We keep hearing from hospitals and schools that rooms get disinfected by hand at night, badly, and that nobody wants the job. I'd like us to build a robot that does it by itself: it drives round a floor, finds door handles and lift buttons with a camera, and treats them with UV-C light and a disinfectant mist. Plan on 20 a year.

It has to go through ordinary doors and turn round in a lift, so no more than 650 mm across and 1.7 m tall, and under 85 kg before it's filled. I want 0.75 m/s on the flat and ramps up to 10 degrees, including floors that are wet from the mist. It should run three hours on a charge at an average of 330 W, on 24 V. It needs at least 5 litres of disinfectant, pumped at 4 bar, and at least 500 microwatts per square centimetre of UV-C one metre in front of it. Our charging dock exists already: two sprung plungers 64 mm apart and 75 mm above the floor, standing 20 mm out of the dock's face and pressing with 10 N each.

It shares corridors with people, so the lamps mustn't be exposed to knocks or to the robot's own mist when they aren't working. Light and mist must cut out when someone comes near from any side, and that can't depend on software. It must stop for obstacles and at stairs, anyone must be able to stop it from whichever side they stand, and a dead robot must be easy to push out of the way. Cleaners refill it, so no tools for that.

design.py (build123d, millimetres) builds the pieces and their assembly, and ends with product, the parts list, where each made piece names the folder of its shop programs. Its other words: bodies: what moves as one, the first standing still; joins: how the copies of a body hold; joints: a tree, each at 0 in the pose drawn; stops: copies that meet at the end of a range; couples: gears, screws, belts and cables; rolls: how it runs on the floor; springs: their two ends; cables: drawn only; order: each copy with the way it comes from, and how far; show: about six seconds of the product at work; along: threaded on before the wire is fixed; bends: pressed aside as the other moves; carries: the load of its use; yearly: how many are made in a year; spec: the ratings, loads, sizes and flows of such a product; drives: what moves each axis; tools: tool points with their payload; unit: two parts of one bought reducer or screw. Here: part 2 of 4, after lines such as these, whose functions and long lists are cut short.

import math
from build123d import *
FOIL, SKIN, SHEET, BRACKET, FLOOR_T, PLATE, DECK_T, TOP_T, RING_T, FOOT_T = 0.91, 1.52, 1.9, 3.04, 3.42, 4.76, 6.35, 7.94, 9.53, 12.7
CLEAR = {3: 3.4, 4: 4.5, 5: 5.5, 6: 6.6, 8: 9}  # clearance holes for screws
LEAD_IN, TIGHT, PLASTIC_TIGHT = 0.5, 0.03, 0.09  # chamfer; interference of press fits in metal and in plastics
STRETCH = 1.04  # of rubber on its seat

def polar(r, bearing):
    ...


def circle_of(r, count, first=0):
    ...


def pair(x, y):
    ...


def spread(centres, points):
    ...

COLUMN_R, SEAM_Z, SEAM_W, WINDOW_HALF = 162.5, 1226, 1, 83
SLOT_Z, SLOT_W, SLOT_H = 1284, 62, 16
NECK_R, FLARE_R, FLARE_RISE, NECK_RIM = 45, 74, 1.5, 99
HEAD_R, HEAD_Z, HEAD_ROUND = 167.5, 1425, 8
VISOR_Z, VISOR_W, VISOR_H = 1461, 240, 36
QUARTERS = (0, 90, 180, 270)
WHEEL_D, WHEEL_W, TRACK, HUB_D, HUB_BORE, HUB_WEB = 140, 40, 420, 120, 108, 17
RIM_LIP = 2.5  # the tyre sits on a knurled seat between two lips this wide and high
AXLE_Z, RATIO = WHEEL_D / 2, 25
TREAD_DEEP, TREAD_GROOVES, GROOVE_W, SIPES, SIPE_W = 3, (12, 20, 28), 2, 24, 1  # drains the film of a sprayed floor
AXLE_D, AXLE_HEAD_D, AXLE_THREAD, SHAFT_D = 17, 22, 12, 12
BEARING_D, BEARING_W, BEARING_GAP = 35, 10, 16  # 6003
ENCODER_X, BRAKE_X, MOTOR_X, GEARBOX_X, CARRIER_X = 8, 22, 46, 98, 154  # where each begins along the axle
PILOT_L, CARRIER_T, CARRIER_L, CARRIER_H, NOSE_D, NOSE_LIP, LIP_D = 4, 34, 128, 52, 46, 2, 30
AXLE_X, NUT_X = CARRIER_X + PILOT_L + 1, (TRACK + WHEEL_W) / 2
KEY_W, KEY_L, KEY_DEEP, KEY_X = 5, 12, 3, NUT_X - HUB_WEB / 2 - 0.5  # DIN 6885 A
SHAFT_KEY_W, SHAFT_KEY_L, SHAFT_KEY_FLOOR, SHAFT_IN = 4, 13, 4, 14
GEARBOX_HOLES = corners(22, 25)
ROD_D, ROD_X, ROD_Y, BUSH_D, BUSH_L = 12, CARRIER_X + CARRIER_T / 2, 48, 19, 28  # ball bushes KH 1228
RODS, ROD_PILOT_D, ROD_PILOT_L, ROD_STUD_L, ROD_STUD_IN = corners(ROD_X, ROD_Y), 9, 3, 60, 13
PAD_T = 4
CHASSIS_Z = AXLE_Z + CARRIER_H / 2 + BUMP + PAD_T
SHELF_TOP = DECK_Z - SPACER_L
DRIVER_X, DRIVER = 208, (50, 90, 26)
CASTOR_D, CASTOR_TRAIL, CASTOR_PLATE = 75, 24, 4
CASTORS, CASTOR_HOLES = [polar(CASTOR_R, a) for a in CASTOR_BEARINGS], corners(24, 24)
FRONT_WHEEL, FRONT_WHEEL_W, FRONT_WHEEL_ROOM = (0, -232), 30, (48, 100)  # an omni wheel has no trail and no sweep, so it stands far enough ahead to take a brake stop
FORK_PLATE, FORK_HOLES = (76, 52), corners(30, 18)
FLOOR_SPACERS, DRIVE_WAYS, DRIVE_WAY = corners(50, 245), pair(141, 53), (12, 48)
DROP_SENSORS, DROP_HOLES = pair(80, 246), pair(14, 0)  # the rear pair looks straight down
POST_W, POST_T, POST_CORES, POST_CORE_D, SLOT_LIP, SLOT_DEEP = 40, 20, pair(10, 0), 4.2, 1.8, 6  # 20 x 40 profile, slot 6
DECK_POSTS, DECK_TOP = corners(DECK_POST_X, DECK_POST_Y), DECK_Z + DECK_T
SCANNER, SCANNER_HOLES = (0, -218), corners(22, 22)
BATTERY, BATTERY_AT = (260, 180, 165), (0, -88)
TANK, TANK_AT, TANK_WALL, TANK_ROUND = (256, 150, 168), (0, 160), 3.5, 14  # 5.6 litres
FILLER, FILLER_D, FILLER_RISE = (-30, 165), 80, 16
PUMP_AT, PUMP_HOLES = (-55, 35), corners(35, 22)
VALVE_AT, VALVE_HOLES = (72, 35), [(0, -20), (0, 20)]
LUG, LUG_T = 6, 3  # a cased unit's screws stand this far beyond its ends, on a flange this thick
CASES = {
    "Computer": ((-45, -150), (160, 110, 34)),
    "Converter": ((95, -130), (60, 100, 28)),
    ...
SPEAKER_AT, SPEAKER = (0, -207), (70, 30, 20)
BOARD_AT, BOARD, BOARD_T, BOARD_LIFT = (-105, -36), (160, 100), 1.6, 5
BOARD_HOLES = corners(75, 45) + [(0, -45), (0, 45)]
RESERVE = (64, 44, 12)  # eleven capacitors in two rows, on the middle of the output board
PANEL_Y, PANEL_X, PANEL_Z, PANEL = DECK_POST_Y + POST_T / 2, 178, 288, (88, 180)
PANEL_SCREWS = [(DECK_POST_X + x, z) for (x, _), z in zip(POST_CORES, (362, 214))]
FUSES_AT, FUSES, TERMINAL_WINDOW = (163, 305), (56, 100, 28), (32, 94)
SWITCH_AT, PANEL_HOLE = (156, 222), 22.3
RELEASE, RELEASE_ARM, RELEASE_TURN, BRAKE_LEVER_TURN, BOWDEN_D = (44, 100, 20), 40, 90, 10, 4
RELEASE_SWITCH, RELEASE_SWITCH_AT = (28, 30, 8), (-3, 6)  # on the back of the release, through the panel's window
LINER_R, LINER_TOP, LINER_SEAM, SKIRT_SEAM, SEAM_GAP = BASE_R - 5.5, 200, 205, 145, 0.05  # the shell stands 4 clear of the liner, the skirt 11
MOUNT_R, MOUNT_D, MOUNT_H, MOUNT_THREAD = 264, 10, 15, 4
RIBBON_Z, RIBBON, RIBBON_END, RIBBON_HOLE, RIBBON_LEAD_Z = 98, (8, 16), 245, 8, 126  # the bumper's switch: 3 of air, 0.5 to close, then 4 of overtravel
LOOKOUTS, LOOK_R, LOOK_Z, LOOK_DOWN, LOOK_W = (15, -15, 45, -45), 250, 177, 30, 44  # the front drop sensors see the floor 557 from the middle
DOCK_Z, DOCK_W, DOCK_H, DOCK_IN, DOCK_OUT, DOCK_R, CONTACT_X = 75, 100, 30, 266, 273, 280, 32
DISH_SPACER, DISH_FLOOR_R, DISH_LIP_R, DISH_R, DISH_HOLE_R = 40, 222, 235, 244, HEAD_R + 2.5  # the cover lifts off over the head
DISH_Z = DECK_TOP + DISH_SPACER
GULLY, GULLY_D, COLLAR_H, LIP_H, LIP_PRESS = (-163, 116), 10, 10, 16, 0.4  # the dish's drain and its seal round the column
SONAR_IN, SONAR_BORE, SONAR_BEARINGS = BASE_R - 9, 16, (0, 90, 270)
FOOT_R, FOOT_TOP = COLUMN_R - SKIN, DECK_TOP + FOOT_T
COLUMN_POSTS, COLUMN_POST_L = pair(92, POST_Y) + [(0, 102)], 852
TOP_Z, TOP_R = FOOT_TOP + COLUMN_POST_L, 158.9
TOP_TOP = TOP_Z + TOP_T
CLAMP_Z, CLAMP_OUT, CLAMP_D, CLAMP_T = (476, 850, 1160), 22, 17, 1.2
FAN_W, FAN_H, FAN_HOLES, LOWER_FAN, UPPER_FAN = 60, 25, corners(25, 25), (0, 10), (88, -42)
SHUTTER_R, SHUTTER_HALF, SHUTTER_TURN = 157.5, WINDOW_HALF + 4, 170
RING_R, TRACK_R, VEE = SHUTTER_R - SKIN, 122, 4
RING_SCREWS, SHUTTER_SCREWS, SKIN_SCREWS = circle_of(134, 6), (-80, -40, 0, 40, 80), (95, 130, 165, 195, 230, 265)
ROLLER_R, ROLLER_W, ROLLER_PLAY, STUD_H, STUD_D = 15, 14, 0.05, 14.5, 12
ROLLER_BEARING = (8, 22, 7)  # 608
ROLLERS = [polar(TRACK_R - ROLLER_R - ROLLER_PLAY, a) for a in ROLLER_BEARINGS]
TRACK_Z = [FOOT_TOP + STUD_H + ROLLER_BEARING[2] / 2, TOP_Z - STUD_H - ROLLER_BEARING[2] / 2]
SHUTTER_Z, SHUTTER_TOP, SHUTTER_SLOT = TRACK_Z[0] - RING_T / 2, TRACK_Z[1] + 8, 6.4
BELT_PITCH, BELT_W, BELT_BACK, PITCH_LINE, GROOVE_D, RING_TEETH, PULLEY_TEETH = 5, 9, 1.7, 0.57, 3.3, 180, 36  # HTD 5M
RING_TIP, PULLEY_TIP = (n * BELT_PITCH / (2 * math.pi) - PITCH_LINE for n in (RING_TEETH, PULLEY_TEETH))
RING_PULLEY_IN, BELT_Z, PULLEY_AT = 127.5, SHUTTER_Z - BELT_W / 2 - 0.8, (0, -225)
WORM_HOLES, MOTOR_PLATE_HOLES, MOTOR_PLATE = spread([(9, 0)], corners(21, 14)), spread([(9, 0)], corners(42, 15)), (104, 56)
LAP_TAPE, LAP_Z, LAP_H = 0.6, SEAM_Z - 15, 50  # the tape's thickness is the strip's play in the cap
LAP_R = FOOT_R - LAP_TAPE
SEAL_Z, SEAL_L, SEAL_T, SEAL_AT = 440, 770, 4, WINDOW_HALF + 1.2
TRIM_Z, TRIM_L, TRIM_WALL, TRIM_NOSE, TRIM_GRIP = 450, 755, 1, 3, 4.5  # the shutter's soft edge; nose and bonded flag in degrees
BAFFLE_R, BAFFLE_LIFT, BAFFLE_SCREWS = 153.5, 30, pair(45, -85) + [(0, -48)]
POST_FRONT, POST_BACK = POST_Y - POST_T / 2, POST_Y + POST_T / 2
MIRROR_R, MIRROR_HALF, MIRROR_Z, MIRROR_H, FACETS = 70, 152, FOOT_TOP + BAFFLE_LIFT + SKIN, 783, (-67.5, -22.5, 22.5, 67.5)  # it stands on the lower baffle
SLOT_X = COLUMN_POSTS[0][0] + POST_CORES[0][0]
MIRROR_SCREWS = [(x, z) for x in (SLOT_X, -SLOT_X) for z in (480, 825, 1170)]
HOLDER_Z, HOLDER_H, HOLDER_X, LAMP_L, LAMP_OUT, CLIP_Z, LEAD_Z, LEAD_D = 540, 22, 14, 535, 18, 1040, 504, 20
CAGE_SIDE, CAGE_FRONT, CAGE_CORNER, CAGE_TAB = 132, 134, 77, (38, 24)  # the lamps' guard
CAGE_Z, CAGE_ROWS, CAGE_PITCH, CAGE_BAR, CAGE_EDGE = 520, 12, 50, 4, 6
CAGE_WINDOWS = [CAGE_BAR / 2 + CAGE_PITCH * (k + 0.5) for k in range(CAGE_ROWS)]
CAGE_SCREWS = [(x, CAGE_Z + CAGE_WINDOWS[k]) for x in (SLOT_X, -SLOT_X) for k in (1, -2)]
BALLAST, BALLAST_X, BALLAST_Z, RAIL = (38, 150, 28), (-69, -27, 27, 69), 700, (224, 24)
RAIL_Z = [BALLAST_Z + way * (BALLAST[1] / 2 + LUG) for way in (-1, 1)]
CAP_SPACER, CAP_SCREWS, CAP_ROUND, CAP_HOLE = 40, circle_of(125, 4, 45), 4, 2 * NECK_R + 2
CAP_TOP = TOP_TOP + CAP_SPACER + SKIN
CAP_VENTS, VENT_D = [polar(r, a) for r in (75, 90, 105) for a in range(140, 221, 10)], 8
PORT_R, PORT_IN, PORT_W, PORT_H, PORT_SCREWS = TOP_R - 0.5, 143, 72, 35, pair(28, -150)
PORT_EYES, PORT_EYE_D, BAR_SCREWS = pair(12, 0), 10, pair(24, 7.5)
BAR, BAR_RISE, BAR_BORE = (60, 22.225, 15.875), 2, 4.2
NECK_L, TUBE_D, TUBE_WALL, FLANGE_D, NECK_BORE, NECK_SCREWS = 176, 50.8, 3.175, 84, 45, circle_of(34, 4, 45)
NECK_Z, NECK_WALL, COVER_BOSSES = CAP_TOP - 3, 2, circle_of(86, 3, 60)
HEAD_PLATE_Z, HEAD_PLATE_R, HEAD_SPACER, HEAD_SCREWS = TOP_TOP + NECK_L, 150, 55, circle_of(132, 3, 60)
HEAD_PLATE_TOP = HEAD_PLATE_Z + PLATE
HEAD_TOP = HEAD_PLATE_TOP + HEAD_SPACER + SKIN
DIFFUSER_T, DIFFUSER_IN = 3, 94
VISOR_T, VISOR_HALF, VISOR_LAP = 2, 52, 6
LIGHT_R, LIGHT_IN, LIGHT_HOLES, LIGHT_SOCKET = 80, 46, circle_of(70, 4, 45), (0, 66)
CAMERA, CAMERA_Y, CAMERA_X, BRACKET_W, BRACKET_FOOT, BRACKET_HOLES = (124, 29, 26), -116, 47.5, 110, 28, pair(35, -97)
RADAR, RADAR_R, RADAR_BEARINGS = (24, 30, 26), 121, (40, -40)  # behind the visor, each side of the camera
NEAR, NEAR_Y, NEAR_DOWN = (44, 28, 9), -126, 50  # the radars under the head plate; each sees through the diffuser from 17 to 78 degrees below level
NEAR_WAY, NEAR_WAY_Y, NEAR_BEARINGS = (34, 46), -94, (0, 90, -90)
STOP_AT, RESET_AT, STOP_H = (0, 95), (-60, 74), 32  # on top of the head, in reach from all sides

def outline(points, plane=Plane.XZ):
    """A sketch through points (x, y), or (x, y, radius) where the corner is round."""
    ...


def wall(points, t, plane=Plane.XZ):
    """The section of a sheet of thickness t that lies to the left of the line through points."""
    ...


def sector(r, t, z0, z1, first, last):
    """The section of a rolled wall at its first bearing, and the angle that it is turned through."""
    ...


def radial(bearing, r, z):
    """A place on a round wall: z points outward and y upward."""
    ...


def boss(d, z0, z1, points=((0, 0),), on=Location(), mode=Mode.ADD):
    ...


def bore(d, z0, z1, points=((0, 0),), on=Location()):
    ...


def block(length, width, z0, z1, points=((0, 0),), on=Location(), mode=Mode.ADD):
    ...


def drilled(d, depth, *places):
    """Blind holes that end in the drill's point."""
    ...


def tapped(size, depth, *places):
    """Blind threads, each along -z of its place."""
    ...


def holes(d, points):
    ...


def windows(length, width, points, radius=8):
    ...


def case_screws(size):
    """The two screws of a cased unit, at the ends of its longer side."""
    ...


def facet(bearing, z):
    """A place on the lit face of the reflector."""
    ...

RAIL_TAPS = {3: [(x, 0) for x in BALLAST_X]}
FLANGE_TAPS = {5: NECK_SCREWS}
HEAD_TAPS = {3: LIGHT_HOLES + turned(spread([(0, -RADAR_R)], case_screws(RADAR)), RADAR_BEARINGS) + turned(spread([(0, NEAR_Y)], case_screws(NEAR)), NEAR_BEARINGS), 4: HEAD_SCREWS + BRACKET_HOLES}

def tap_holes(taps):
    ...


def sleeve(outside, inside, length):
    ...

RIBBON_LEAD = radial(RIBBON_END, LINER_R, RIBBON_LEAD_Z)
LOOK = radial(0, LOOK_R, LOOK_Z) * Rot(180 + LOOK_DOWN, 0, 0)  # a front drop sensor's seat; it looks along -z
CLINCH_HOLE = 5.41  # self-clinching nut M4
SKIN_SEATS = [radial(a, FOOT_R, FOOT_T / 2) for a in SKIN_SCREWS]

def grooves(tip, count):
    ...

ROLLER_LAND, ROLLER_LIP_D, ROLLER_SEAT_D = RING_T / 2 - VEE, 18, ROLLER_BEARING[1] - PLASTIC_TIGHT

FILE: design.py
def make_roller():
    """The ring's track, in its groove, keeps it on its bearing."""
    r, half, land, seat = ROLLER_R, ROLLER_W / 2, ROLLER_LAND, ROLLER_SEAT_D / 2
    with BuildPart() as roller:
        revolve(outline([(seat + LEAD_IN, -half), (r + VEE, -half), (r + VEE, -land - VEE), (r, -land), (r, land), (r + VEE, land + VEE), (r + VEE, half),
                         (ROLLER_LIP_D / 2, half), (ROLLER_LIP_D / 2, ROLLER_BEARING[2] / 2), (seat, ROLLER_BEARING[2] / 2), (seat, LEAD_IN - half)]), Axis.Z)
    return roller.part


STUD_L, STUD_BORE, JOURNAL_D = STUD_H + ROLLER_BEARING[2] - 0.2, 5.8, ROLLER_BEARING[0] - 0.01


def make_roller_stud():
    """Its wide bore lets the roller be set to the track before the screw is tightened."""
    with BuildPart() as stud:
        boss(STUD_D, 0, STUD_H)
        boss(JOURNAL_D, STUD_H, STUD_L)
        chamfer(stud.edges().sort_by(Axis.Z)[-1], 0.3)
        bore(STUD_BORE, 0, STUD_L)
    return stud.part


def make_motor_plate():
    with BuildPart() as plate:
        with BuildSketch():
            with Locations((9, 0)):
                RectangleRounded(*MOTOR_PLATE, 5)
            holes(14, [(0, 0)])
            holes(CLEAR[4], WORM_HOLES)
            with Locations(*MOTOR_PLATE_HOLES):  # slots to tension the belt
                SlotOverall(CLEAR[4] + 6, CLEAR[4], rotation=90, mode=Mode.SUBTRACT)
        extrude(amount=BRACKET)
    return plate.part


def make_shutter():
    with BuildPart() as shutter:
        revolve(**sector(SHUTTER_R, SKIN, 0, SHUTTER_TOP - SHUTTER_Z, -SHUTTER_HALF, SHUTTER_HALF))
        for bearing in SHUTTER_SCREWS:
            bore(CLEAR[3], -3, 1, on=radial(bearing, SHUTTER_R, TRACK_Z[0] - SHUTTER_Z))
        with BuildSketch(*[Plane(radial(a, RING_R - 1, TRACK_Z[1] - SHUTTER_Z)) for a in SHUTTER_SCREWS]):  # slots let the upper ring find its height
            SlotOverall(SHUTTER_SLOT, CLEAR[3], rotation=90)
        extrude(amount=SKIN + 2, mode=Mode.SUBTRACT)
    return shutter.part


def make_rear_skin():
    with BuildPart() as skin:
        revolve(**sector(COLUMN_R, SKIN, 0, SEAM_Z - SEAM_W - DECK_TOP, WINDOW_HALF, 360 - WINDOW_HALF))
        for seat in SKIN_SEATS:
            bore(CLEAR[4], -1, 3, on=seat)
    return skin.part


def make_lap_strip():
    """The rear skin's tongue, caught between top plate and cap."""
    with BuildPart() as strip:
        revolve(**sector(LAP_R, FOIL, 0, LAP_H, WINDOW_HALF + 1, 359 - WINDOW_HALF))
    return strip.part


def make_baffle():
    with BuildPart() as baffle:
        with BuildSketch():
            Circle(BAFFLE_R)
            with Locations((0, POST_FRONT - 1)):
                Rectangle(3 * BAFFLE_R, BAFFLE_R, align=(Align.CENTER, Align.MIN), mode=Mode.SUBTRACT)
            fillet(vertices().group_by(Axis.Y)[-1], 4)
            holes(CLEAR[4], BAFFLE_SCREWS)
        extrude(amount=SKIN)
    return baffle.part


def make_reflector():
    y = POST_FRONT - FOIL
    folds = [(*p, 2 * FOIL) for p in spread([(0, y)], [polar(MIRROR_R, a) for a in (-45, 0, 45)])]
    with BuildPart() as reflector:
        extrude(wall([(-MIRROR_HALF, y), (-MIRROR_R, y, FOIL), *folds, (MIRROR_R, y, FOIL), (MIRROR_HALF, y)], FOIL, Plane.XY), amount=MIRROR_H, dir=(0, 0, 1))
        bore(CLEAR[4], -2, 2, MIRROR_SCREWS + CAGE_SCREWS, radial(0, -POST_FRONT, -MIRROR_Z))
        for bearing in FACETS:
            on = facet(bearing, -MIRROR_Z)
            bore(CLEAR[3], -2, 2, pair(HOLDER_X, HOLDER_Z + HOLDER_H / 2) + pair(HOLDER_X, CLIP_Z), on)
            bore(LEAD_D, -2, 2, [(0, LEAD_Z)], on)
    return reflector.part


def make_lamp_guard():
    """A folded grille round the lamps. Its four tabs lie on the reflector's wings."""
    t, height, (tab_l, tab_h) = SKIN, CAGE_ROWS * CAGE_PITCH + CAGE_BAR, CAGE_TAB
    half = [(CAGE_SIDE, -2 * t), (CAGE_SIDE, CAGE_CORNER - CAGE_FRONT, 2 * t), (CAGE_SIDE - CAGE_CORNER, -CAGE_FRONT, 2 * t)]
    line = [(-x, *rest) for x, *rest in half] + half[::-1]
    with BuildPart() as guard:
        extrude(wall(line, t, Plane.XY), amount=height, dir=(0, 0, 1))
        for a, b in ((Vector(p[:2]), Vector(q[:2])) for p, q in zip(line, line[1:])):
            with BuildSketch(Plane((a + b) / 2, x_dir=b - a, z_dir=(b - a).cross(Vector(0, 0, 1)))):
                with Locations(*[(0, z) for z in CAGE_WINDOWS]):
                    RectangleRounded((b - a).length - 2 * CAGE_EDGE, CAGE_PITCH - CAGE_BAR, 3)
            extrude(amount=2 * t, both=True, mode=Mode.SUBTRACT)
        for x, z in CAGE_SCREWS:
            way = math.copysign(1, x)
            tab = [(way * CAGE_SIDE, -2 * t - 1), (way * CAGE_SIDE, 0, 2 * t), (way * (CAGE_SIDE - tab_l), 0)]
            extrude(wall(tab, way * t, Plane.XY.offset(z - CAGE_Z)), amount=tab_h / 2, both=True)
        bore(CLEAR[4], 0, t, CAGE_SCREWS, radial(0, 0, -CAGE_Z))
    return guard.part


def make_ballast_rail():
    with BuildPart() as rail:
        with BuildSketch():
            RectangleRounded(*RAIL, 3)
            holes(CLEAR[4], pair(SLOT_X, 0))
            tap_holes(RAIL_TAPS)
        extrude(amount=BRACKET)
    return rail.part


# ---------------------------------------------------------------- cap, neck and head

CAP_H, HEAD_H = CAP_TOP - SEAM_Z, HEAD_TOP - HEAD_Z
CAP_LINE = [(COLUMN_R, 0), (COLUMN_R, CAP_H, CAP_ROUND), (CAP_HOLE / 2, CAP_H)]
HEAD_LINE = [(HEAD_R, 0), (HEAD_R, HEAD_H, HEAD_ROUND), (0, HEAD_H)]


def make_cap():
    with BuildPart() as cap:
        revolve(wall(CAP_LINE, SKIN), Axis.Z)
        with BuildSketch(*[Plane(radial(a, COLUMN_R - 10, SLOT_Z - SEAM_Z)) for a in QUARTERS]):
            SlotOverall(SLOT_W, SLOT_H)
        extrude(amount=12, mode=Mode.SUBTRACT)
        bore(CLEAR[4], CAP_H - 2, CAP_H, CAP_SCREWS)
        bore(VENT_D, CAP_H - 2, CAP_H, CAP_VENTS)
    return cap.part


def make_slot_port():
    """The black block behind a slot of the cap; it carries two nozzles or a person sensor."""
    with BuildPart() as port:
        block(PORT_W, 30, 0, PORT_H, [(0, -PORT_IN - 15)])
        boss(2 * PORT_R, 0, PORT_H, mode=Mode.INTERSECT)
        on = radial(0, PORT_IN, SLOT_Z - TOP_TOP)
        bore(PORT_EYE_D, 0, 20, PORT_EYES, on)
        bore(2.3, 0, 11, BAR_SCREWS, on)
        bore(2.8, 0, 13, PORT_SCREWS)
    return port.part


NOZZLE_THREAD, BAR_PASSAGE = 5, BAR[0] / 2 + PORT_EYES[0][0] + 3
BAR_INLET = Pos(BAR[0] / 2, 0, -BAR[2] / 2) * Rot(0, 90, 0)


def make_nozzle_bar():
    length, height, depth = BAR
    with BuildPart() as bar:
        block(length, height, -depth, 0, [(0, BAR_RISE)])
        drilled(BAR_BORE, BAR_PASSAGE, BAR_INLET)
        tapped(6, NOZZLE_THREAD + 1, BAR_INLET)
        tapped(6, NOZZLE_THREAD, *[Pos(p) for p in PORT_EYES])
        bore(3.2, -depth, 0, BAR_SCREWS)
    return bar.part


def make_neck_tube():
    return sleeve(TUBE_D, TUBE_D - 2 * TUBE_WALL, NECK_L - 2 * TOP_T)


def make_neck_flange():
    with BuildPart() as flange:
        with BuildSketch():
            Circle(FLANGE_D / 2)
            holes(NECK_BORE, [(0, 0)])
            tap_holes(FLANGE_TAPS)
        extrude(amount=TOP_T)
    return flange.part


def make_neck_cover():
    """The opal trumpet. Three bosses reach up to the head plate."""
    top = HEAD_Z - NECK_Z
    line = [(NECK_R, 0), (NECK_R, top + FLARE_RISE, FLARE_R), (HEAD_R, top + FLARE_RISE)]
    with BuildPart() as cover:
        revolve(wall(line, NECK_WALL), Axis.Z)
        boss(2 * NECK_RIM, 0, top, mode=Mode.INTERSECT)
        boss(9, top - 7.5, HEAD_PLATE_Z - NECK_Z, COVER_BOSSES)
        revolve(outline([*line, (HEAD_R, 0)]), Axis.Z, mode=Mode.SUBTRACT)
        bore(2.8, HEAD_PLATE_Z - NECK_Z - 12.5, HEAD_PLATE_Z - NECK_Z, COVER_BOSSES)
    return cover.part


def make_diffuser():
    return sleeve(2 * (HEAD_R - SKIN) - 1, 2 * DIFFUSER_IN, DIFFUSER_T)


def make_head_plate():
    with BuildPart() as plate:
        with BuildSketch():
            Circle(HEAD_PLATE_R)
            holes(NECK_BORE, [(0, 0)])
            holes(26, [LIGHT_SOCKET])
            windows(*NEAR_WAY, [(0, NEAR_WAY_Y)], 4)
            windows(*NEAR_WAY[::-1], pair(NEAR_WAY_Y, 0), 4)
            holes(44, [polar(114, a) for a in (140, 220)])
            holes(CLEAR[5], NECK_SCREWS)
            holes(3.8, COVER_BOSSES)
            tap_holes(HEAD_TAPS)
        extrude(amount=PLATE)
    return plate.part


def make_head_shell():
    with BuildPart() as shell:
        revolve(wall(HEAD_LINE, SKIN), Axis.Z)
        with BuildSketch(Plane(radial(0, HEAD_R / 2, VISOR_Z - HEAD_Z))):
            SlotOverall(VISOR_W, VISOR_H)
        extrude(amount=HEAD_R, mode=Mode.SUBTRACT)
        bore(CLEAR[4], HEAD_H - 2, HEAD_H, HEAD_SCREWS)
        bore(PANEL_HOLE, HEAD_H - 2, HEAD_H, [STOP_AT, RESET_AT])
    return shell.part


def make_visor():
    with BuildPart() as visor:
        revolve(**sector(HEAD_R - SKIN, VISOR_T, 0, VISOR_H + 2 * VISOR_LAP, -VISOR_HALF, VISOR_HALF))
    return visor.part


def make_camera_bracket():
    t, lens = SHEET, VISOR_Z - HEAD_PLATE_TOP
    with BuildPart() as bracket:
        extrude(wall([(0, lens + 13), (0, 0, 2 * t), (BRACKET_FOOT, 0)], t, Plane.YZ), amount=BRACKET_W / 2, both=True)
        bore(CLEAR[4], 0, t, spread([(0, -CAMERA_Y)], BRACKET_HOLES))
        bore(CLEAR[4], -t, 0, pair(CAMERA_X, lens), radial(0, 0, 0))
        bore(16, -t, 0, [(0, lens)], radial(0, 0, 0))
    return bracket.part


def make_light_board():
    with BuildPart() as board:
        with BuildSketch():
            Circle(LIGHT_R)
            holes(2 * LIGHT_IN, [(0, 0)])
            holes(3.2, LIGHT_HOLES)
        extrude(amount=BOARD_T)
    return board.part


def make_output_board():
    with BuildPart() as board:
        with BuildSketch():
            Rectangle(*BOARD)
            holes(3.2, BOARD_HOLES)
        extrude(amount=BOARD_T)
    return board.part


# ---------------------------------------------------------------- standard parts

CAP_HEAD = {3: (5.5, 2.5), 4: (7, 3), 5: (8.5, 4), 6: (10, 5), 8: (13, 6)}  # head, key
BUTTON_HEAD = {3: (5.7, 2), 4: (7.6, 2.5), 5: (9.5, 3), 6: (10.5, 4)}


def hexagon(flats, z0, z1, mode=Mode.ADD):
    extrude(Pos(0, 0, z0) * Face(Wire.make_polygon([(*p, 0) for p in circle_of(flats / math.sqrt(3), 6, 30)])), amount=z1 - z0, dir=(0, 0, 1), mode=mode)


def make_cap_screw(d, length):
    """ISO 4762"""
    with BuildPart() as screw:
        boss(CAP_HEAD[d][0], 0, d)
        boss(d, -length, 0)
        hexagon(CAP_HEAD[d][1], 0.45 * d, d, Mode.SUBTRACT)
    return screw.part


def make_button_screw(d, length):
    """ISO 7380"""
    (head, key), high = BUTTON_HEAD[d], 0.55 * d
    with BuildPart() as screw:
        revolve(outline([(0, -length), (d / 2, -length), (d / 2, 0), (head / 2, 0), (head / 2, 0.15 * high), (0.44 * head, 0.45 * high), (0.65 * key, high), (0, high)]), Axis.Z)
        hexagon(key, 0.3 * high, high, Mode.SUBTRACT)
    return screw.part


def make_tapping_screw(d, length):
    with BuildPart() as screw:
        revolve(outline([(0, -length), (0.1 * d, -length), (d / 2, 0.8 * d - length), (d / 2, 0), (0.94 * d, 0), (0.94 * d, 0.48 * d), (0.63 * d, 0.83 * d), (0, 0.83 * d)]), Axis.Z)
    return screw.part


def make_low_screw():
    with BuildPart() as screw:
        boss(6, 0, 0.8)
        boss(3, -8, 0)
        hexagon(1.5, -1, 0.8, Mode.SUBTRACT)
    return screw.part


def make_thumb_screw():
    with BuildPart() as screw:
        boss(4, -9, 0)
        boss(10, 0, 3)
        boss(18, 3, 9)
        bore(2, 3, 9, circle_of(9.4, 18))
    return screw.part


def make_clinch_nut():
    with BuildPart() as nut:
        boss(7.87, 0, 2)
        boss(CLINCH_HOLE, -0.9, 0)
        bore(4, -0.9, 2)
    return nut.part


def make_rod_stud():
    with BuildPart() as stud:
        boss(6, -ROD_STUD_L, 0)
    return stud.part


def make_set_screw():
    with BuildPart() as screw:
        boss(4, -8, 0)
        hexagon(2, -2.3, 0, Mode.SUBTRACT)
    return screw.part


def make_nut(d, flats, high, collar=0):
    with BuildPart() as nut:
        hexagon(flats, 0, high)
        if collar:
            boss(flats - 1.5, high, high + collar)
        bore(d, 0, high + collar)
    return nut.part


def make_dowel(d, length):
    with BuildPart() as dowel:
        boss(d, 0, length)
        chamfer(dowel.edges().filter_by(GeomType.CIRCLE), d / 10)
    return dowel.part


def make_hex_spacer(length):
    """M4, a stud at the foot and a thread in the top."""
    with BuildPart() as spacer:
        hexagon(7, 0, length)
        boss(4, -6, 0)
        bore(4, length - 10, length)
    return spacer.part


def make_slot_nut():
    """A sprung ball bears on the slot's floor and keeps it at its height."""
    with BuildPart() as nut:
        extrude(Pos(0, 2) * outline([(-5, 0), (5, 0), (5, -1.4), (3, -3.4), (-3, -3.4), (-5, -1.4)]), amount=7, both=True)
        with Locations((0, 6, SLOT_LIP - SLOT_DEEP + 1.5)):
            Sphere(1.5)
        bore(4, -4, 0)
    return nut.part


def make_key():
    with BuildPart() as key:
        with BuildSketch(Plane.YZ):
            SlotOverall(KEY_L, KEY_W, rotation=90)
        extrude(amount=KEY_W)
    return key.part


def make_bush():
    """A drawn cup that takes its size from the H7 seat; the bore is the balls' circle before pressing."""
    return sleeve(BUSH_D + 0.02, ROD_D + 0.05, BUSH_L)


def make_stop_pad():
    with BuildPart() as pad:
        Cone(5, 6, PAD_T, align=(Align.CENTER, Align.CENTER, Align.MAX))
    return pad.part


def make_buffer():
    with BuildPart() as buffer:
        boss(10, 0, 10)
        boss(4, -6, 0)
    return buffer.part


def make_grommet(hole, length, inside=None, stretch=STRETCH):
    with BuildPart() as grommet:
        boss(hole + 6, 0, 3)
        boss(hole * stretch, -length, 0)
        bore(inside or hole - 4, -length, 3)
    return grommet.part


def make_lead_grommet():
    with BuildPart() as grommet:
        add(make_grommet(LEAD_D, FOIL))
        add(Pos(0, 0, -FOIL - 1.5) * sleeve(LEAD_D + 3, LEAD_D - 4, 1.5))
    return grommet.part


# The cables of a wheel drive: diameter, y of the slack loop, and y where it rises through the chassis
LOOPS = {"Motor stator": (6, 58, 38), "Brake": (3, 68, 54), "Encoder": (4, 77, 69)}


def make_drive_grommet():
    """Split rubber that grips the three cables above their loops."""
    with BuildPart() as grommet:
        with BuildSketch():
            RectangleRounded(DRIVE_WAY[0] + 6, DRIVE_WAY[1] + 6, 7)
        extrude(amount=3)
        with BuildSketch():
            RectangleRounded(DRIVE_WAY[0] + 1, DRIVE_WAY[1] + 1, 4.5)
        extrude(amount=-DECK_T)
        for d, _, y in LOOPS.values():
            bore(d, -DECK_T, 3, [(0, y - DRIVE_WAYS[0][1])])
    return grommet.part


def make_cable_clamp():
    """A loop beside the post, on a tab."""
    loop = Pos(CLAMP_OUT, 0, -8) * Rot(90, 0, 0)
    with BuildPart() as clamp:
        block(CLAMP_OUT + 6, 12, 0, CLAMP_T, [(CLAMP_OUT / 2 - 3, 0)])
        boss(CLAMP_D + 2 * CLAMP_T, -6, 6, on=loop)
        bore(CLAMP_D, -6, 6, on=loop)
        bore(CLEAR[4], 0, CLAMP_T)
    return clamp.part


def make_skirt_mount():
    """Stiff along its axis, soft in shear."""
    with BuildPart() as mount:
        boss(MOUNT_D, 0, MOUNT_H)
        boss(4, -6, 0)
        bore(4, MOUNT_H - MOUNT_THREAD, MOUNT_H)
    return mount.part


def make_bumper_switch():
    """A switching profile round the liner; its two leads rise in a flat tail at one end, and pass in through a sleeve."""
    with BuildPart() as ribbon:
        revolve(**sector(LINER_R + RIBBON[0], RIBBON[0], 0, RIBBON[1], RIBBON_END + 4 - 360, RIBBON_END + 2))
        revolve(**sector(LINER_R + 3, 3, RIBBON[1], RIBBON_LEAD_Z - RIBBON_Z + 6, RIBBON_END - 1.2, RIBBON_END + 1.2))
        boss(RIBBON_HOLE - 1, -5, 1, on=Pos(0, 0, -RIBBON_Z) * RIBBON_LEAD)
    return ribbon.part


def make_dish_seal():
    """Edge trim on the dish: its collar dams the floor, and its lip sheds what runs down the column into the dish."""
    back, jaw, top, bite = DISH_HOLE_R - 2, DISH_HOLE_R + 7, SKIN + COLLAR_H, 0.5
    front = WINDOW_HALF - 0.3
    with BuildPart() as seal:
        for r, first, arc in ((SHUTTER_R, -front, 2 * front), (COLUMN_R, front, 360 - 2 * front)):
            section = [(back, -1.5), (jaw, -1.5), (jaw, bite), (DISH_HOLE_R + bite, bite), (DISH_HOLE_R + bite, SKIN - bite), (jaw, SKIN - bite), (jaw, SKIN + 1.5), (back + 3, SKIN + 1.5),
                       (back + 3, top), (r - LIP_PRESS, SKIN + LIP_H), (r - LIP_PRESS, SKIN + LIP_H - 1.8), (back, top - 1)]
            revolve(outline(section, Plane.YZ.rotated((0, 0, first + 180))), Axis.Z, arc)
    return seal.part


GULLY_L = DISH_Z - CHASSIS_Z + 2


def make_gully():
    """A flange under the dish, and a tube that ends under the chassis plate."""
    with BuildPart() as gully:
        boss(26, -2, 0)
        boss(GULLY_D, -GULLY_L, 0)
        bore(GULLY_D - 2, -GULLY_L, 0)
    return gully.part


def make_lap_tape():
    with BuildPart() as tape:
        revolve(**sector(FOOT_R, LAP_TAPE, 0, SEAM_Z - SEAM_W - LAP_Z, WINDOW_HALF + 1, 359 - WINDOW_HALF))
    return tape.part


def make_shutter_edge():
    """A soft nose on the edge that closes: flush with the shutter's face, and tapered to slide under the pile strip."""
    root, tip, back = -SHUTTER_HALF, -SHUTTER_HALF - TRIM_NOSE, RING_R - TRIM_WALL
    with BuildPart() as trim:
        revolve(**sector(RING_R, TRIM_WALL, 0, TRIM_L, root, root + TRIM_GRIP))
        extrude(outline([polar(back, root), polar(back, tip), polar(RING_R, tip), polar(SHUTTER_R, root)], Plane.XY), amount=TRIM_L, dir=(0, 0, 1))
    return trim.part


def make_light_seal():
    """A pile strip; the shutter presses it by an eighth."""
    with BuildPart() as seal:
        revolve(**sector(FOOT_R, SEAL_T, 0, SEAL_L, -1, 1))
    return seal.part


# ---------------------------------------------------------------- bought units

UP, DOWN, FRONT, BACK, LEFT, RIGHT = (0, 0, 1), (0, 0, -1), (0, -1, 0), (0, 1, 0), (1, 0, 0), (-1, 0, 0)
PLUG_L = 8


def on_top(size, **places):
    return {name: ((x, y, size[2]), UP) for name, (x, y) in places.items()}


TERMINALS = ("minus", "plus", "to_switch", "from_switch", "to_contactor", "from_contactor", "left", "right", "lamps", "converter", "board", "relay")
COLUMN_LEADS = {"upper fan": -63, "open": -53, "light": -43, "camera": -33, "lower fan": -12, "shutter": 12, "stop": 33, "lamps": 43, "person": 53, "shut": 63}

# Where each unit's keyed plugs sit, and the way that their leads leave
PLUGS = {
    "Battery": {name: ((x, BATTERY[1] / 2, z), BACK) for name, x, z in (("plus", 105, 140), ("minus", 105, 118), ("charge plus", 105, 96), ("charge minus", -105, 96))},
    "Computer": on_top(CASES["Computer"][1], scanner=(-65, 10), speaker=(-65, -30), right=(-65, 45), board=(-30, 45), camera=(0, 45), left=(30, 45), power=(65, 10), safety=(65, 45)),
    "Converter": on_top(CASES["Converter"][1], supply=(0, 40), computer=(-15, -5), scanner=(15, -25)),
    "Fuse block": {name: ((13 - 18 * (k % 2), 16 * (k // 2) - 40, 0), DOWN) for k, name in enumerate(TERMINALS)},
    "Contactor": on_top(CASES["Contactor"][1], supply=(12, 19), load=(-12, 19), coil=(-15, -18)),
    "Lamp relay": on_top(CASES["Lamp relay"][1], supply=(15, 4), coil=(0, -8), ballasts=(-17, 6)),
    "Safety relay": on_top(CASES["Safety relay"][1], supply=(26, 12), contactor=(26, -36), lamps=(26, -20), left_brake=(26, -4), left_driver=(8, -36), front_drop=(-8, -36), stop_and_reset=(26, 30), person=(8, 30),
                           right_brake=(-26, 12), right_driver=(-26, -36), rear_drop=(-8, 12), bumper=(-26, -4), bumper_return=(-8, -4), board=(-26, -20),
                           status=(8, -20), scanner=(-8, -20), right_speed=(-26, 30), release=(-8, 30))
    | {name: ((CASES["Safety relay"][1][0] / 2, y, 14), LEFT) for name, y in (("left_speed", 38), ("tilt", 24))},
    "Tilt sensor": on_top(CASES["Tilt sensor"][1], contacts=(0, 0)),
    "Column socket": on_top(CASES["Column socket"][1], camera_in=(-52, 0), board=(-38, 0), person_in=(12, 0), stop_in=(38, 0), lamps_in=(52, 0))
    | {name: ((x, CASES["Column socket"][1][1] / 2, 18), BACK) for name, x in COLUMN_LEADS.items()},
    "Motor driver": on_top(DRIVER, supply=(12, -34), bus=(12, 34), stop=(12, 0), motor=(-12, -34), encoder=(-12, 34), speed=(-12, 0)),
    "Release base": {hand: ((x, -RELEASE[1] / 2, 13), FRONT) for hand, x in (("left", -13), ("right", 13))}
    | {"contacts": ((-12, 12, -RELEASE_SWITCH[2]), DOWN)},
    "Reset button": {"contact": ((0, 0, -22), DOWN)},
    "Motor stator": {"motor": ((0, 27, 12), BACK)},
    "Brake": {"coil": ((-6, 24, 12), BACK)},
    "Encoder": {"signal": ((0, 19, 7), BACK)},
    "Scanner": {"data": ((-28, 0, 10), RIGHT), "power": ((28, 0, 10), LEFT), "fields": ((-28, 13, 10), RIGHT)},
    "Speaker": {"sound": ((20, -SPEAKER[1] / 2, 12), FRONT)},
    "Drop sensor": {"in": ((-5, 0, 14), UP), "out": ((5, 0, 14), UP)},
    "Sonar": {"in": ((0, 9, -6), BACK), "out": ((0, -9, -6), FRONT)},
    "Pump": {"motor": ((-35, 0, 43), UP), "in": ((45, -12, 48), UP), "out": ((55, 0, 26), LEFT)},
    "Valve": {"coil": ((0, 0, 62), UP), "in": ((-15, 0, 26), RIGHT), "out": ((15, 0, 26), LEFT)},
    "Suction lance": {"hose": ((0, -12, 11), FRONT), "level": ((-12, 0, 9), RIGHT)},
    "Fan": {"motor": ((0, FAN_W / 2, 12), BACK)},
    "Worm motor": {"motor": ((95, 0, -23), LEFT)},
    "Stop button": {"contacts": ((-4.6, 0, -22), DOWN), "reset": ((4.6, 0, -22), DOWN)},
    "Main switch": {"in": ((-4.6, 0, -36), DOWN), "out": ((4.6, 0, -36), DOWN)},
    "Ballast": {"in": ((0, -50, BALLAST[2]), UP), "out": ((0, 10, BALLAST[2]), UP), "lamp": ((12, -BALLAST[1] / 2, 19), FRONT)},
    "Lamp holder": {"lamp": ((0, 0, LAMP_OUT), FRONT)},
    "End switch": {"signal": ((0, 0, 22 - PLUG_L), UP)},
    "Person sensor": {"in": ((-8, 0, -10), DOWN), "out": ((8, 0, -10), DOWN)},

    "Front sensor": on_top(RADAR, **{"in": (0, 8), "out": (0, -6)}),
    "Near sensor": {name: ((x, NEAR[1] / 2, 3), BACK) for name, x in (("in", -8), ("out", 8))},
    "Camera": {"data": ((0, 0, 0), DOWN)},
}


def plugs(unit):
    """The unit's plugs as mated, each with its latch."""
    for point, way in PLUGS[unit].values():
        on = Plane(point, z_dir=way).location
        block(9, 9, -1, PLUG_L, on=on)
        block(3, 3, 2, PLUG_L, [(4.5, 0)], on)


def cased(unit, size, screw=4):
    """A closed case on a flange with two screw holes."""
    length, width, height = size
    ears = (4 * LUG, 0) if length > width else (0, 4 * LUG)
    with BuildPart() as case:
        with BuildSketch():
            RectangleRounded(length + ears[0], width + ears[1], 3)
            holes(CLEAR[screw], case_screws(size))
        extrude(amount=LUG_T)
        with BuildSketch():
            RectangleRounded(length, width, 2)
        extrude(amount=height)
        plugs(unit)
    return case.part


def make_computer():
    size = CASES["Computer"][1]
    with BuildPart() as computer:
        add(cased("Computer", size))
        block(4, 75, size[2] - 10, size[2], [(x, -12) for x in range(-48, 49, 8)], mode=Mode.SUBTRACT)  # cooling fins
    return computer.part


def make_fuse_block():
    """Fuses toward the hatch, terminals through the panel."""
    with BuildPart() as fuses:
        add(cased("Fuse block", FUSES))
        block(19, 5, FUSES[2], FUSES[2] + 10, [(6, y) for y in range(-36, 37, 12)])
    return fuses.part


def make_release_base():
    """The case of the brakes' release, with a stop pin at each end of the lever's turn. A cam on the lever's shaft forces its switch open before the brakes lift."""
    with BuildPart() as base:
        block(*RELEASE_SWITCH[:2], -RELEASE_SWITCH[2], 0, [RELEASE_SWITCH_AT])
        add(cased("Release base", RELEASE))
        bore(8.06, 6, RELEASE[2])
        block(RELEASE[0] - 8, RELEASE[1] / 2, 9, RELEASE[2] - 3, [(0, 5 - RELEASE[1] / 4)], mode=Mode.SUBTRACT)
        for point, way in (PLUGS["Release base"][hand] for hand in ("left", "right")):
            bore(BOWDEN_D + 0.2, -6, PLUG_L, on=Plane(point, z_dir=way).location)
        boss(5, RELEASE[2], RELEASE[2] + 6, [(7.5, 17), (-17, -7.5)])
    return base.part


def make_release_lever():
    with BuildPart() as lever:
        boss(8, 6.1, RELEASE[2] + 1)
        boss(20, RELEASE[2] + 0.1, RELEASE[2] + 6)
        block(10, RELEASE_ARM, RELEASE[2] + 1, RELEASE[2] + 6, [(0, RELEASE_ARM / 2)])
        boss(14, RELEASE[2] + 1, RELEASE[2] + 18, [(0, RELEASE_ARM)])
    return lever.part


def make_battery():
    with BuildPart() as battery:
        block(*BATTERY[:2], 0, BATTERY[2])
        fillet(battery.edges(), 5)
        block(100, 20, 130, 142, [(0, BATTERY[1] / 2 + 10)])  # handle
        block(84, 15, 130, 142, [(0, BATTERY[1] / 2 + 7.5)], mode=Mode.SUBTRACT)
        plugs("Battery")
    return battery.part


def make_scanner():
    with BuildPart() as scanner:
        with BuildSketch():
            RectangleRounded(56, 56, 4)
            holes(CLEAR[3], SCANNER_HOLES)
        extrude(amount=20)
        boss(50, 20, 54)
        fillet(scanner.edges().sort_by(Axis.Z)[-1], 4)
        plugs("Scanner")
    return scanner.part


def make_drop_sensor():
    with BuildPart() as sensor:
        with BuildSketch():
            SlotOverall(38, 12)
            holes(CLEAR[3], DROP_HOLES)
        extrude(amount=2)
        block(21, 14, 0, 14)
        boss(9, -3, 0)
        plugs("Drop sensor")
    return sensor.part


def make_sonar():
    with BuildPart() as sonar:
        boss(SONAR_BORE - 0.4, 0, 6)
        boss(24, -12, 0)
        plugs("Sonar")
    return sonar.part


def make_tyre():
    r, seat = WHEEL_D / 2, HUB_D / STRETCH / 2
    with BuildPart() as tyre:
        revolve(outline([(seat, RIM_LIP), (r, RIM_LIP, 5), (r, WHEEL_W - RIM_LIP, 5), (seat, WHEEL_W - RIM_LIP)]), Axis.Z)
        for z in TREAD_GROOVES:
            revolve(outline(spread([(r, z)], [(x * TREAD_DEEP, y * GROOVE_W / 2) for x, y in ((-1, -1), (1, -1), (1, 1), (-1, 1))])), Axis.Z, mode=Mode.SUBTRACT)
        with PolarLocations(r, SIPES, 180 / SIPES):
            Box(2 * TREAD_DEEP - 1, SIPE_W, WHEEL_W, align=(Align.CENTER, Align.CENTER, Align.MIN), mode=Mode.SUBTRACT)
    return tyre.part


MOTOR_D, GEARBOX_D, ROTOR_D, SPINDLE_D = 57, 52, 30, 8
MOTOR_L, GEARBOX_L, BRAKE_L, ENCODER_L = GEARBOX_X - MOTOR_X, CARRIER_X - GEARBOX_X, MOTOR_X - BRAKE_X, BRAKE_X - ENCODER_X


def make_gearbox_case():
    with BuildPart() as case:
        boss(MOTOR_D, 0, 6)
        boss(GEARBOX_D, 6, GEARBOX_L)
        with BuildSketch(Plane.XY.offset(GEARBOX_L)):
            RectangleRounded(54, 60, 3)
            holes(CLEAR[4], GEARBOX_HOLES)
        extrude(amount=-8)
        boss(BEARING_D - 0.03, GEARBOX_L, GEARBOX_L + PILOT_L)
        bore(43, 4, 38)
        bore(SHAFT_D + 0.06, 0, GEARBOX_L + PILOT_L)
    return case.part


def make_gearbox_output():
    """Planet carrier and keyed shaft."""
    start = AXLE_X - GEARBOX_X
    with BuildPart() as output:
        boss(42, 4.1, 37.9)
        bore(SPINDLE_D + 0.5, 4, 18.5)
        boss(SHAFT_D - 0.02, 37, start + SHAFT_IN)
        with BuildSketch(Plane.YZ.offset(3)):
            with Locations((0, start + SHAFT_KEY_L / 2)):
                SlotOverall(SHAFT_KEY_L - 1, SHAFT_KEY_W, rotation=90)
        extrude(amount=4.5)
    return output.part


def make_motor_stator():
    with BuildPart() as stator:
        boss(MOTOR_D, 0, MOTOR_L)
        chamfer(stator.edges().filter_by(GeomType.CIRCLE), 1)
        bore(ROTOR_D + 1, 7, MOTOR_L - 7)
        bore(SPINDLE_D + 0.06, 0, MOTOR_L)
        plugs("Motor stator")
    return stator.part


def make_motor_rotor():
    """Magnets, brake disc, code disc and sun pinion on one spindle."""
    with BuildPart() as rotor:
        boss(SPINDLE_D, 4 - BRAKE_L - ENCODER_L, MOTOR_L + 18)
        boss(ROTOR_D, 7.1, MOTOR_L - 7.1)
        boss(40, -7, -4)
        boss(28, -BRAKE_L - 7, -BRAKE_L - 6)
    return rotor.part


LEVER_X, LEVER_Y, LEVER_Z, LEVER_END = 10, 28, 6, 48  # the release lever's pivot on the brake, and where its cable pulls


def make_brake():
    with BuildPart() as brake:
        boss(GEARBOX_D, 0, BRAKE_L)
        block(16, 16, LEVER_Z - 5, LEVER_Z + 5, [(LEVER_X, LEVER_Y - 3)])  # fork of the release lever
        block(8.1, 16, LEVER_Z - 5, LEVER_Z + 5, [(LEVER_X, LEVER_Y + 4)], mode=Mode.SUBTRACT)
        bore(3.06, -8, 8, on=Pos(LEVER_X, LEVER_Y, LEVER_Z) * Rot(0, 90, 0))
        block(10, LEVER_END - 10, BRAKE_L - 3, BRAKE_L, [(LEVER_X, LEVER_END / 2 + 11)])  # stop for the cable's sheath
        bore(BOWDEN_D + 0.2, 0, BRAKE_L, [(LEVER_X, LEVER_END)])
        bore(42, BRAKE_L - 7.2, BRAKE_L - 3.8)
        bore(SPINDLE_D + 1, 0, BRAKE_L)
        plugs("Brake")
    return brake.part


def make_brake_lever():
    with BuildPart() as lever:
        boss(3, -8, 8, on=Rot(0, 90, 0))
        boss(6, -4, 4, on=Rot(0, 90, 0))
        block(8, LEVER_END - LEVER_Y + 5, -1.5, 1.5, [(0, (LEVER_END - LEVER_Y + 5) / 2)])
    return lever.part


def make_encoder():
    with BuildPart() as encoder:
        boss(40, 0, ENCODER_L)
        bore(32, 3, ENCODER_L - 3)
        bore(SPINDLE_D + 1, 3, ENCODER_L)
        plugs("Encoder")
    return encoder.part


CASTOR_H = CHASSIS_Z - CASTOR_D / 2  # from the wheel's axle to the top of the plate


def make_castor_plate():
    with BuildPart() as plate:
        with BuildSketch():
            RectangleRounded(64, 64, 6)
            holes(CLEAR[6], CASTOR_HOLES)
        extrude(amount=-CASTOR_PLATE)
        boss(50, -12, 0)
        boss(12, -21, -12)
        boss(20, -24, -20.1)
    return plate.part


def make_castor_fork():
    cheek = [(-20, -13), (20, -13), (CASTOR_TRAIL + 12, -CASTOR_H - 9, 8), (CASTOR_TRAIL - 16, -CASTOR_H - 9, 8)]
    with BuildPart() as fork:
        boss(52, -20, -12.05)
        for x in (14, -17):
            extrude(outline(cheek, Plane.YZ.offset(x)), amount=3, dir=LEFT)
        boss(10, -19, 19, on=Pos(0, CASTOR_TRAIL, -CASTOR_H) * Rot(0, 90, 0))
        bore(12.06, -21, -12)
    return fork.part


def make_castor_wheel():
    r = CASTOR_D / 2
    with BuildPart() as wheel:
        revolve(outline([(5.03, -13.9), (10, -13.9), (10, -8), (26, -8), (26, -12.5), (r, -12.5, 5), (r, 12.5, 5), (26, 12.5), (26, 8), (10, 8), (10, 13.9), (5.03, 13.9)]), Axis.Z)
    return wheel.part


def make_front_fork():
    cheek = [(-22, 0), (22, 0), (12, -CASTOR_H - 9, 8), (-12, -CASTOR_H - 9, 8)]
    with BuildPart() as fork:
        with BuildSketch():
            RectangleRounded(*FORK_PLATE, 6)
            holes(CLEAR[6], FORK_HOLES)
        extrude(amount=-CASTOR_PLATE)
        for x in (FRONT_WHEEL_W / 2 + 0.1, -FRONT_WHEEL_W / 2 - 3.1):
            extrude(outline(cheek, Plane.YZ.offset(x)), amount=3, dir=LEFT)
        boss(10, -20, 20, on=Pos(0, 0, -CASTOR_H) * Rot(0, 90, 0))
    return fork.part


def make_front_wheel():
    """Two staggered rows of five barrel rollers, which let it slip sideways as the robot turns."""
    r, row, roller = CASTOR_D / 2, 7.5, 7
    x, y = r * math.cos(math.radians(21)), r * math.sin(math.radians(21))
    with BuildPart() as barrel:
        with BuildSketch():
            with BuildLine():
                ThreePointArc((x, -y), (r, 0), (x, y))
                Polyline((x, y), (r - roller, y), (r - roller, -y), (x, -y))
            make_face()
        revolve(axis=Axis((r - roller, 0, 0), BACK))
    with BuildPart() as wheel:
        boss(2 * (r - roller) - 4, -row - 4, row + 4)
        boss(20, -FRONT_WHEEL_W / 2, FRONT_WHEEL_W / 2)
        for z, first in ((-row, 0), (row, 36)):
            with Locations((0, 0, z)), PolarLocations(0, 5, first):
                add(barrel.part)
        bore(10.06, -FRONT_WHEEL_W / 2, FRONT_WHEEL_W / 2)
    return wheel.part


def make_pump():
    with BuildPart() as pump:
        with BuildSketch():
            RectangleRounded(84, 56, 5)
            holes(CLEAR[4], PUMP_HOLES)
        extrude(amount=3.8)
        block(50, 24, 0, 10)
        boss(36, -52, 15, on=Pos(0, 0, 26) * Rot(0, 90, 0))
        block(40, 34, 8, 48, [(35, 0)])
        plugs("Pump")
    return pump.part


def make_valve():
    with BuildPart() as valve:
        with BuildSketch():
            RectangleRounded(24, 52, 4)
            holes(CLEAR[4], VALVE_HOLES)
        extrude(amount=3.8)
        block(30, 26, 0, 34)
        boss(28, 34, 62)
        plugs("Valve")
    return valve.part


def make_suction_lance():
    """Dip tube with a strainer at its foot and a float switch above it."""
    foot = TANK_WALL + 2 - TANK[2]
    with BuildPart() as lance:
        boss(26, 3, 17)
        boss(8, foot, 3)
        boss(18, foot, foot + 25)
        boss(18, foot + 40, foot + 58)
        plugs("Suction lance")
    return lance.part


def make_filler_cap():
    with BuildPart() as cap:
        boss(FILLER_D + 6, -12, 3)
        bore(FILLER_D / STRETCH, -12, 0)
        bore(3, -12, 3, circle_of(FILLER_D / 2 + 3.8, 24))
    return cap.part


def make_fan():
    with BuildPart() as fan:
        with BuildSketch():
            RectangleRounded(FAN_W, FAN_W, 4)
            holes(FAN_W - 4, [(0, 0)])
            holes(CLEAR[4], FAN_HOLES)
        extrude(amount=FAN_H)
        boss(26, 2, FAN_H - 2)
        for k in range(7):
            block(16, 1.2, -9, 9, on=Rot(0, 0, k * 360 / 7) * Pos(20.3, 0, FAN_H / 2) * Rot(35, 0, 0))
        plugs("Fan")
    return fan.part


def make_worm_motor():
    with BuildPart() as motor:
        with BuildSketch():
            with Locations((9, 0)):
                RectangleRounded(58, 40, 4)
        extrude(amount=-36)
        boss(31, 38, 95, on=Pos(0, 0, -23) * Rot(0, 90, 0))
        bore(4, -8, 0, WORM_HOLES)
        bore(8.06, -30, 0)
        bore(26, -24, -12)
        plugs("Worm motor")
    return motor.part


def make_worm_shaft():
    with BuildPart() as shaft:
        boss(8, -29, 27)
        boss(25, -23.9, -12.1)
        block(2, 8, 5, 27, [(4.5, 0)], mode=Mode.SUBTRACT)
    return shaft.part


PULLEY_SET_Z = -10.5


def make_motor_pulley():
    """Its rim is driven through a friction hub, set by the nut on top."""
    half = BELT_W / 2 + 0.5
    with BuildPart() as pulley:
        with BuildSketch():
            Circle(PULLEY_TIP)
            holes(GROOVE_D, grooves(PULLEY_TIP, PULLEY_TEETH))
        extrude(amount=half, both=True)
        boss(60, half, half + 1)
        boss(60, -half - 1, -half)
        boss(24, -15, -half)
        boss(40, half, half + 3)
        hexagon(24, half + 3, half + 7)
        bore(8.02, -15, half + 7)
        bore(4, 0, 12, on=Pos(0, 0, PULLEY_SET_Z) * Rot(0, 90, 0))
    return pulley.part


def belt_loop(grow):
    """The figure round both pulleys' tips."""
    big, small, apart = RING_TIP + grow, PULLEY_TIP + grow, -PULLEY_AT[1]
    bearing = math.degrees(math.acos((big - small) / apart))
    a, b = polar(big, bearing), spread([PULLEY_AT], [polar(small, bearing)])[0]
    with BuildSketch() as loop:
        with BuildLine():
            ThreePointArc(a, (0, big), (-a[0], a[1]))
            Line((-a[0], a[1]), (-b[0], b[1]))
            ThreePointArc((-b[0], b[1]), (0, -apart - small), b)
            Line(b, a)
        make_face()
    return loop.sketch


def make_belt():
    """The belt's back."""
    with BuildPart() as belt:
        extrude(belt_loop(BELT_BACK), amount=BELT_W / 2, both=True)
        extrude(belt_loop(0), amount=BELT_W / 2, both=True, mode=Mode.SUBTRACT)
    return belt.part


def make_shutter_reserve():
    with BuildPart() as bank:
        with BuildSketch():
            RectangleRounded(*RESERVE[:2], 4)
        extrude(amount=RESERVE[2])
    return bank.part


def make_end_switch():
    with BuildPart() as switch:
        boss(8, -TOP_T - 1.8, 22)
    return switch.part


LAMP_PINS, LAMP_TUBES = [(x, 0) for x in (-15, -5, 5, 15)], pair(10, 0)  # cap 2G11
UPRIGHT = Pos(0, 0, LAMP_OUT) * Rot(-90, 0, 0)  # from a facet to its lamp's axis


def make_lamp():
    with BuildPart() as lamp:
        with BuildSketch():
            SlotOverall(44, 23)
        extrude(amount=32)
        boss(2.3, -6.5, 0, LAMP_PINS)
        boss(17.5, 32, LAMP_L, LAMP_TUBES)
        fillet(lamp.edges().group_by(Axis.Z)[-1], 5)
        boss(9, -10, 10, on=Pos(0, 0, LAMP_L - 18) * Rot(0, 90, 0))
    return lamp.part


def make_lamp_holder():
    """The side-entry kind: the lamp's pins are pushed in from the front."""
    with BuildPart() as holder:
        block(48, HOLDER_H, 0, 31, [(0, HOLDER_H / 2)])
        bore(2.3, HOLDER_H - 7, HOLDER_H, LAMP_PINS, UPRIGHT)
        block(2.3, 7, LAMP_OUT, 31, [(x, HOLDER_H - 3.5) for x, _ in LAMP_PINS], mode=Mode.SUBTRACT)
        bore(3, 0, 8.5, pair(HOLDER_X, HOLDER_H / 2))
        plugs("Lamp holder")
    return holder.part


CLIP_W, CLIP_ARM, CLIP_SLOT, CLIP_ROOT = 42, 1.25, 2, 3


def make_lamp_clip():
    """A saddle for the two tubes; a slot on each side frees a thin arm that springs over the glass."""
    with BuildPart() as clip:
        block(CLIP_W, 10, 0, LAMP_OUT + 3)
        bore(17.5, -5, 5, LAMP_TUBES, UPRIGHT)
        block(6, 10, LAMP_OUT - 5, LAMP_OUT + 4, mode=Mode.SUBTRACT)
        block(CLIP_SLOT, 10, CLIP_ROOT, LAMP_OUT - 1, pair((CLIP_W - CLIP_SLOT) / 2 - CLIP_ARM, 0), mode=Mode.SUBTRACT)
        bore(3, 0, 8.5, pair(HOLDER_X, 0))
    return clip.part


def make_person_sensor():
    with BuildPart() as sensor:
        block(BAR[0], BAR[1], -10, 0, [(0, BAR_RISE)])
        boss(PORT_EYE_D - 0.6, 0, 15, PORT_EYES)
        bore(3.2, -10, 0, BAR_SCREWS)
        plugs("Person sensor")
    return sensor.part


def make_near_sensor():
    """A flat radar that hangs under its flange; the antenna lies behind the slanted face."""
    width, depth, height = NEAR
    slant = height * math.tan(math.radians(NEAR_DOWN))
    with BuildPart() as sensor:
        add(cased("Near sensor", NEAR, 3))
        extrude(outline([(-depth / 2, 0), (slant - depth / 2, height), (-depth / 2, height)], Plane.YZ), amount=width / 2, both=True, mode=Mode.SUBTRACT)
    return sensor.part


def make_nozzle():
    with BuildPart() as nozzle:
        boss(6, -4, 0)
        hexagon(8, 0, 5)
        boss(8, 5, 16)
        bore(2.5, -4, 14)
        bore(0.5, 14, 16)
    return nozzle.part


def make_hose_fitting():
    with BuildPart() as fitting:
        boss(6, -4, 0)
        hexagon(10, 0, 13)
        bore(3, -4, 13)
    return fitting.part


def make_camera():
    with BuildPart() as camera:
        with BuildSketch():
            SlotOverall(*CAMERA[:2])
        extrude(amount=CAMERA[2])
        bore(12, CAMERA[2] - 1, CAMERA[2], [(x, 0) for x in (-47.5, -12, 18, 47.5)])
        bore(4, 0, 7, pair(CAMERA_X, 0))
        plugs("Camera")
    return camera.part


def make_stop_button():
    with BuildPart() as button:
        revolve(outline([(0, -22), (11, -22), (11, 0), (15, 0), (15, 12), (9, 12), (9, 20), (20, 20), (20, STOP_H, 6), (0, STOP_H)]), Axis.Z)
        plugs("Stop button")
    return button.part


def make_reset_button():
    with BuildPart() as button:
        revolve(outline([(0, -22), (11, -22), (11, 0), (15, 0), (15, 9), (11, 9), (11, 8), (0, 8)]), Axis.Z)
        plugs("Reset button")
    return button.part


def make_main_switch():
    with BuildPart() as switch:
        boss(22, -36, 0)
        boss(30, 0, 8)
        block(8, 30, 8, 22)
        plugs("Main switch")
    return switch.part


# ---------------------------------------------------------------- places

FLIP = Rot(180, 0, 0)


def at(points, z):
    """Upright places; a screw there goes in from above."""
    return [Pos(x, y, z) for x, y in points]


def under(points, z):
    """Places upside down; a screw there goes in from below."""
    return [Pos(x, y, z) * FLIP for x, y in points]


def within(places, inner):
    return [place * local for place in places for local in inner]


AXLES = [Pos(0, 0, AXLE_Z) * Rot(0, turn, 0) for turn in (90, -90)]  # left, right; z points outward


def on_axles(*stations):
    return within(AXLES, [Pos(0, 0, x) for x in stations])


SIDES = [Rot(0, 0, turn) for turn in (0, 180)]
BRAKE_PIVOTS = within(on_axles(BRAKE_X), [Pos(LEVER_X, LEVER_Y, LEVER_Z)])
LOOK_SEATS = [Rot(0, 0, bearing) * LOOK for bearing in LOOKOUTS]


def on_panel(x, z):
    """A place on a service panel's face, toward the hatch."""
    return Pos(x, 0, 0) * radial(180, PANEL_Y + BRACKET, z)


PANEL_SEATS = [on_panel(way * x, z) for way in (1, -1) for x, z in PANEL_SCREWS]
AROUND = [Rot(0, 0, bearing) for bearing in QUARTERS]
ROLLER_SEATS = at(ROLLERS, FOOT_TOP) + under(ROLLERS, TOP_Z)
PORTS = [radial(bearing, PORT_IN, SLOT_Z) for bearing in QUARTERS]
BALLASTS = [Pos(x, 0, 0) * radial(180, POST_BACK + BRACKET, BALLAST_Z) for x in BALLAST_X]
MIRROR_SEATS = within([radial(0, -POST_FRONT, 0)], at(MIRROR_SCREWS, 0))
CAGE_SEATS = within([radial(0, -POST_FRONT, 0)], at(CAGE_SCREWS, 0))
RAIL_SEATS = within([radial(180, POST_BACK, z) for z in RAIL_Z], at(pair(SLOT_X, 0), 0))
CLAMP_SEATS = within([radial(180, COLUMN_POSTS[2][1] + POST_T / 2, z) for z in CLAMP_Z], [side * Pos(POST_CORES[0]) for side in SIDES])
CONTACTS = within([radial(180, 0, DOCK_Z)], at(pair(CONTACT_X, 0), 0))
INLET = PORTS[0] * BAR_INLET
LIGHT_Z, BOARD_Z = HEAD_PLATE_Z - BOARD_LIFT, SHELF_TOP + BOARD_LIFT
UPPER_BAFFLE_Z = TOP_Z - BAFFLE_LIFT - SKIN
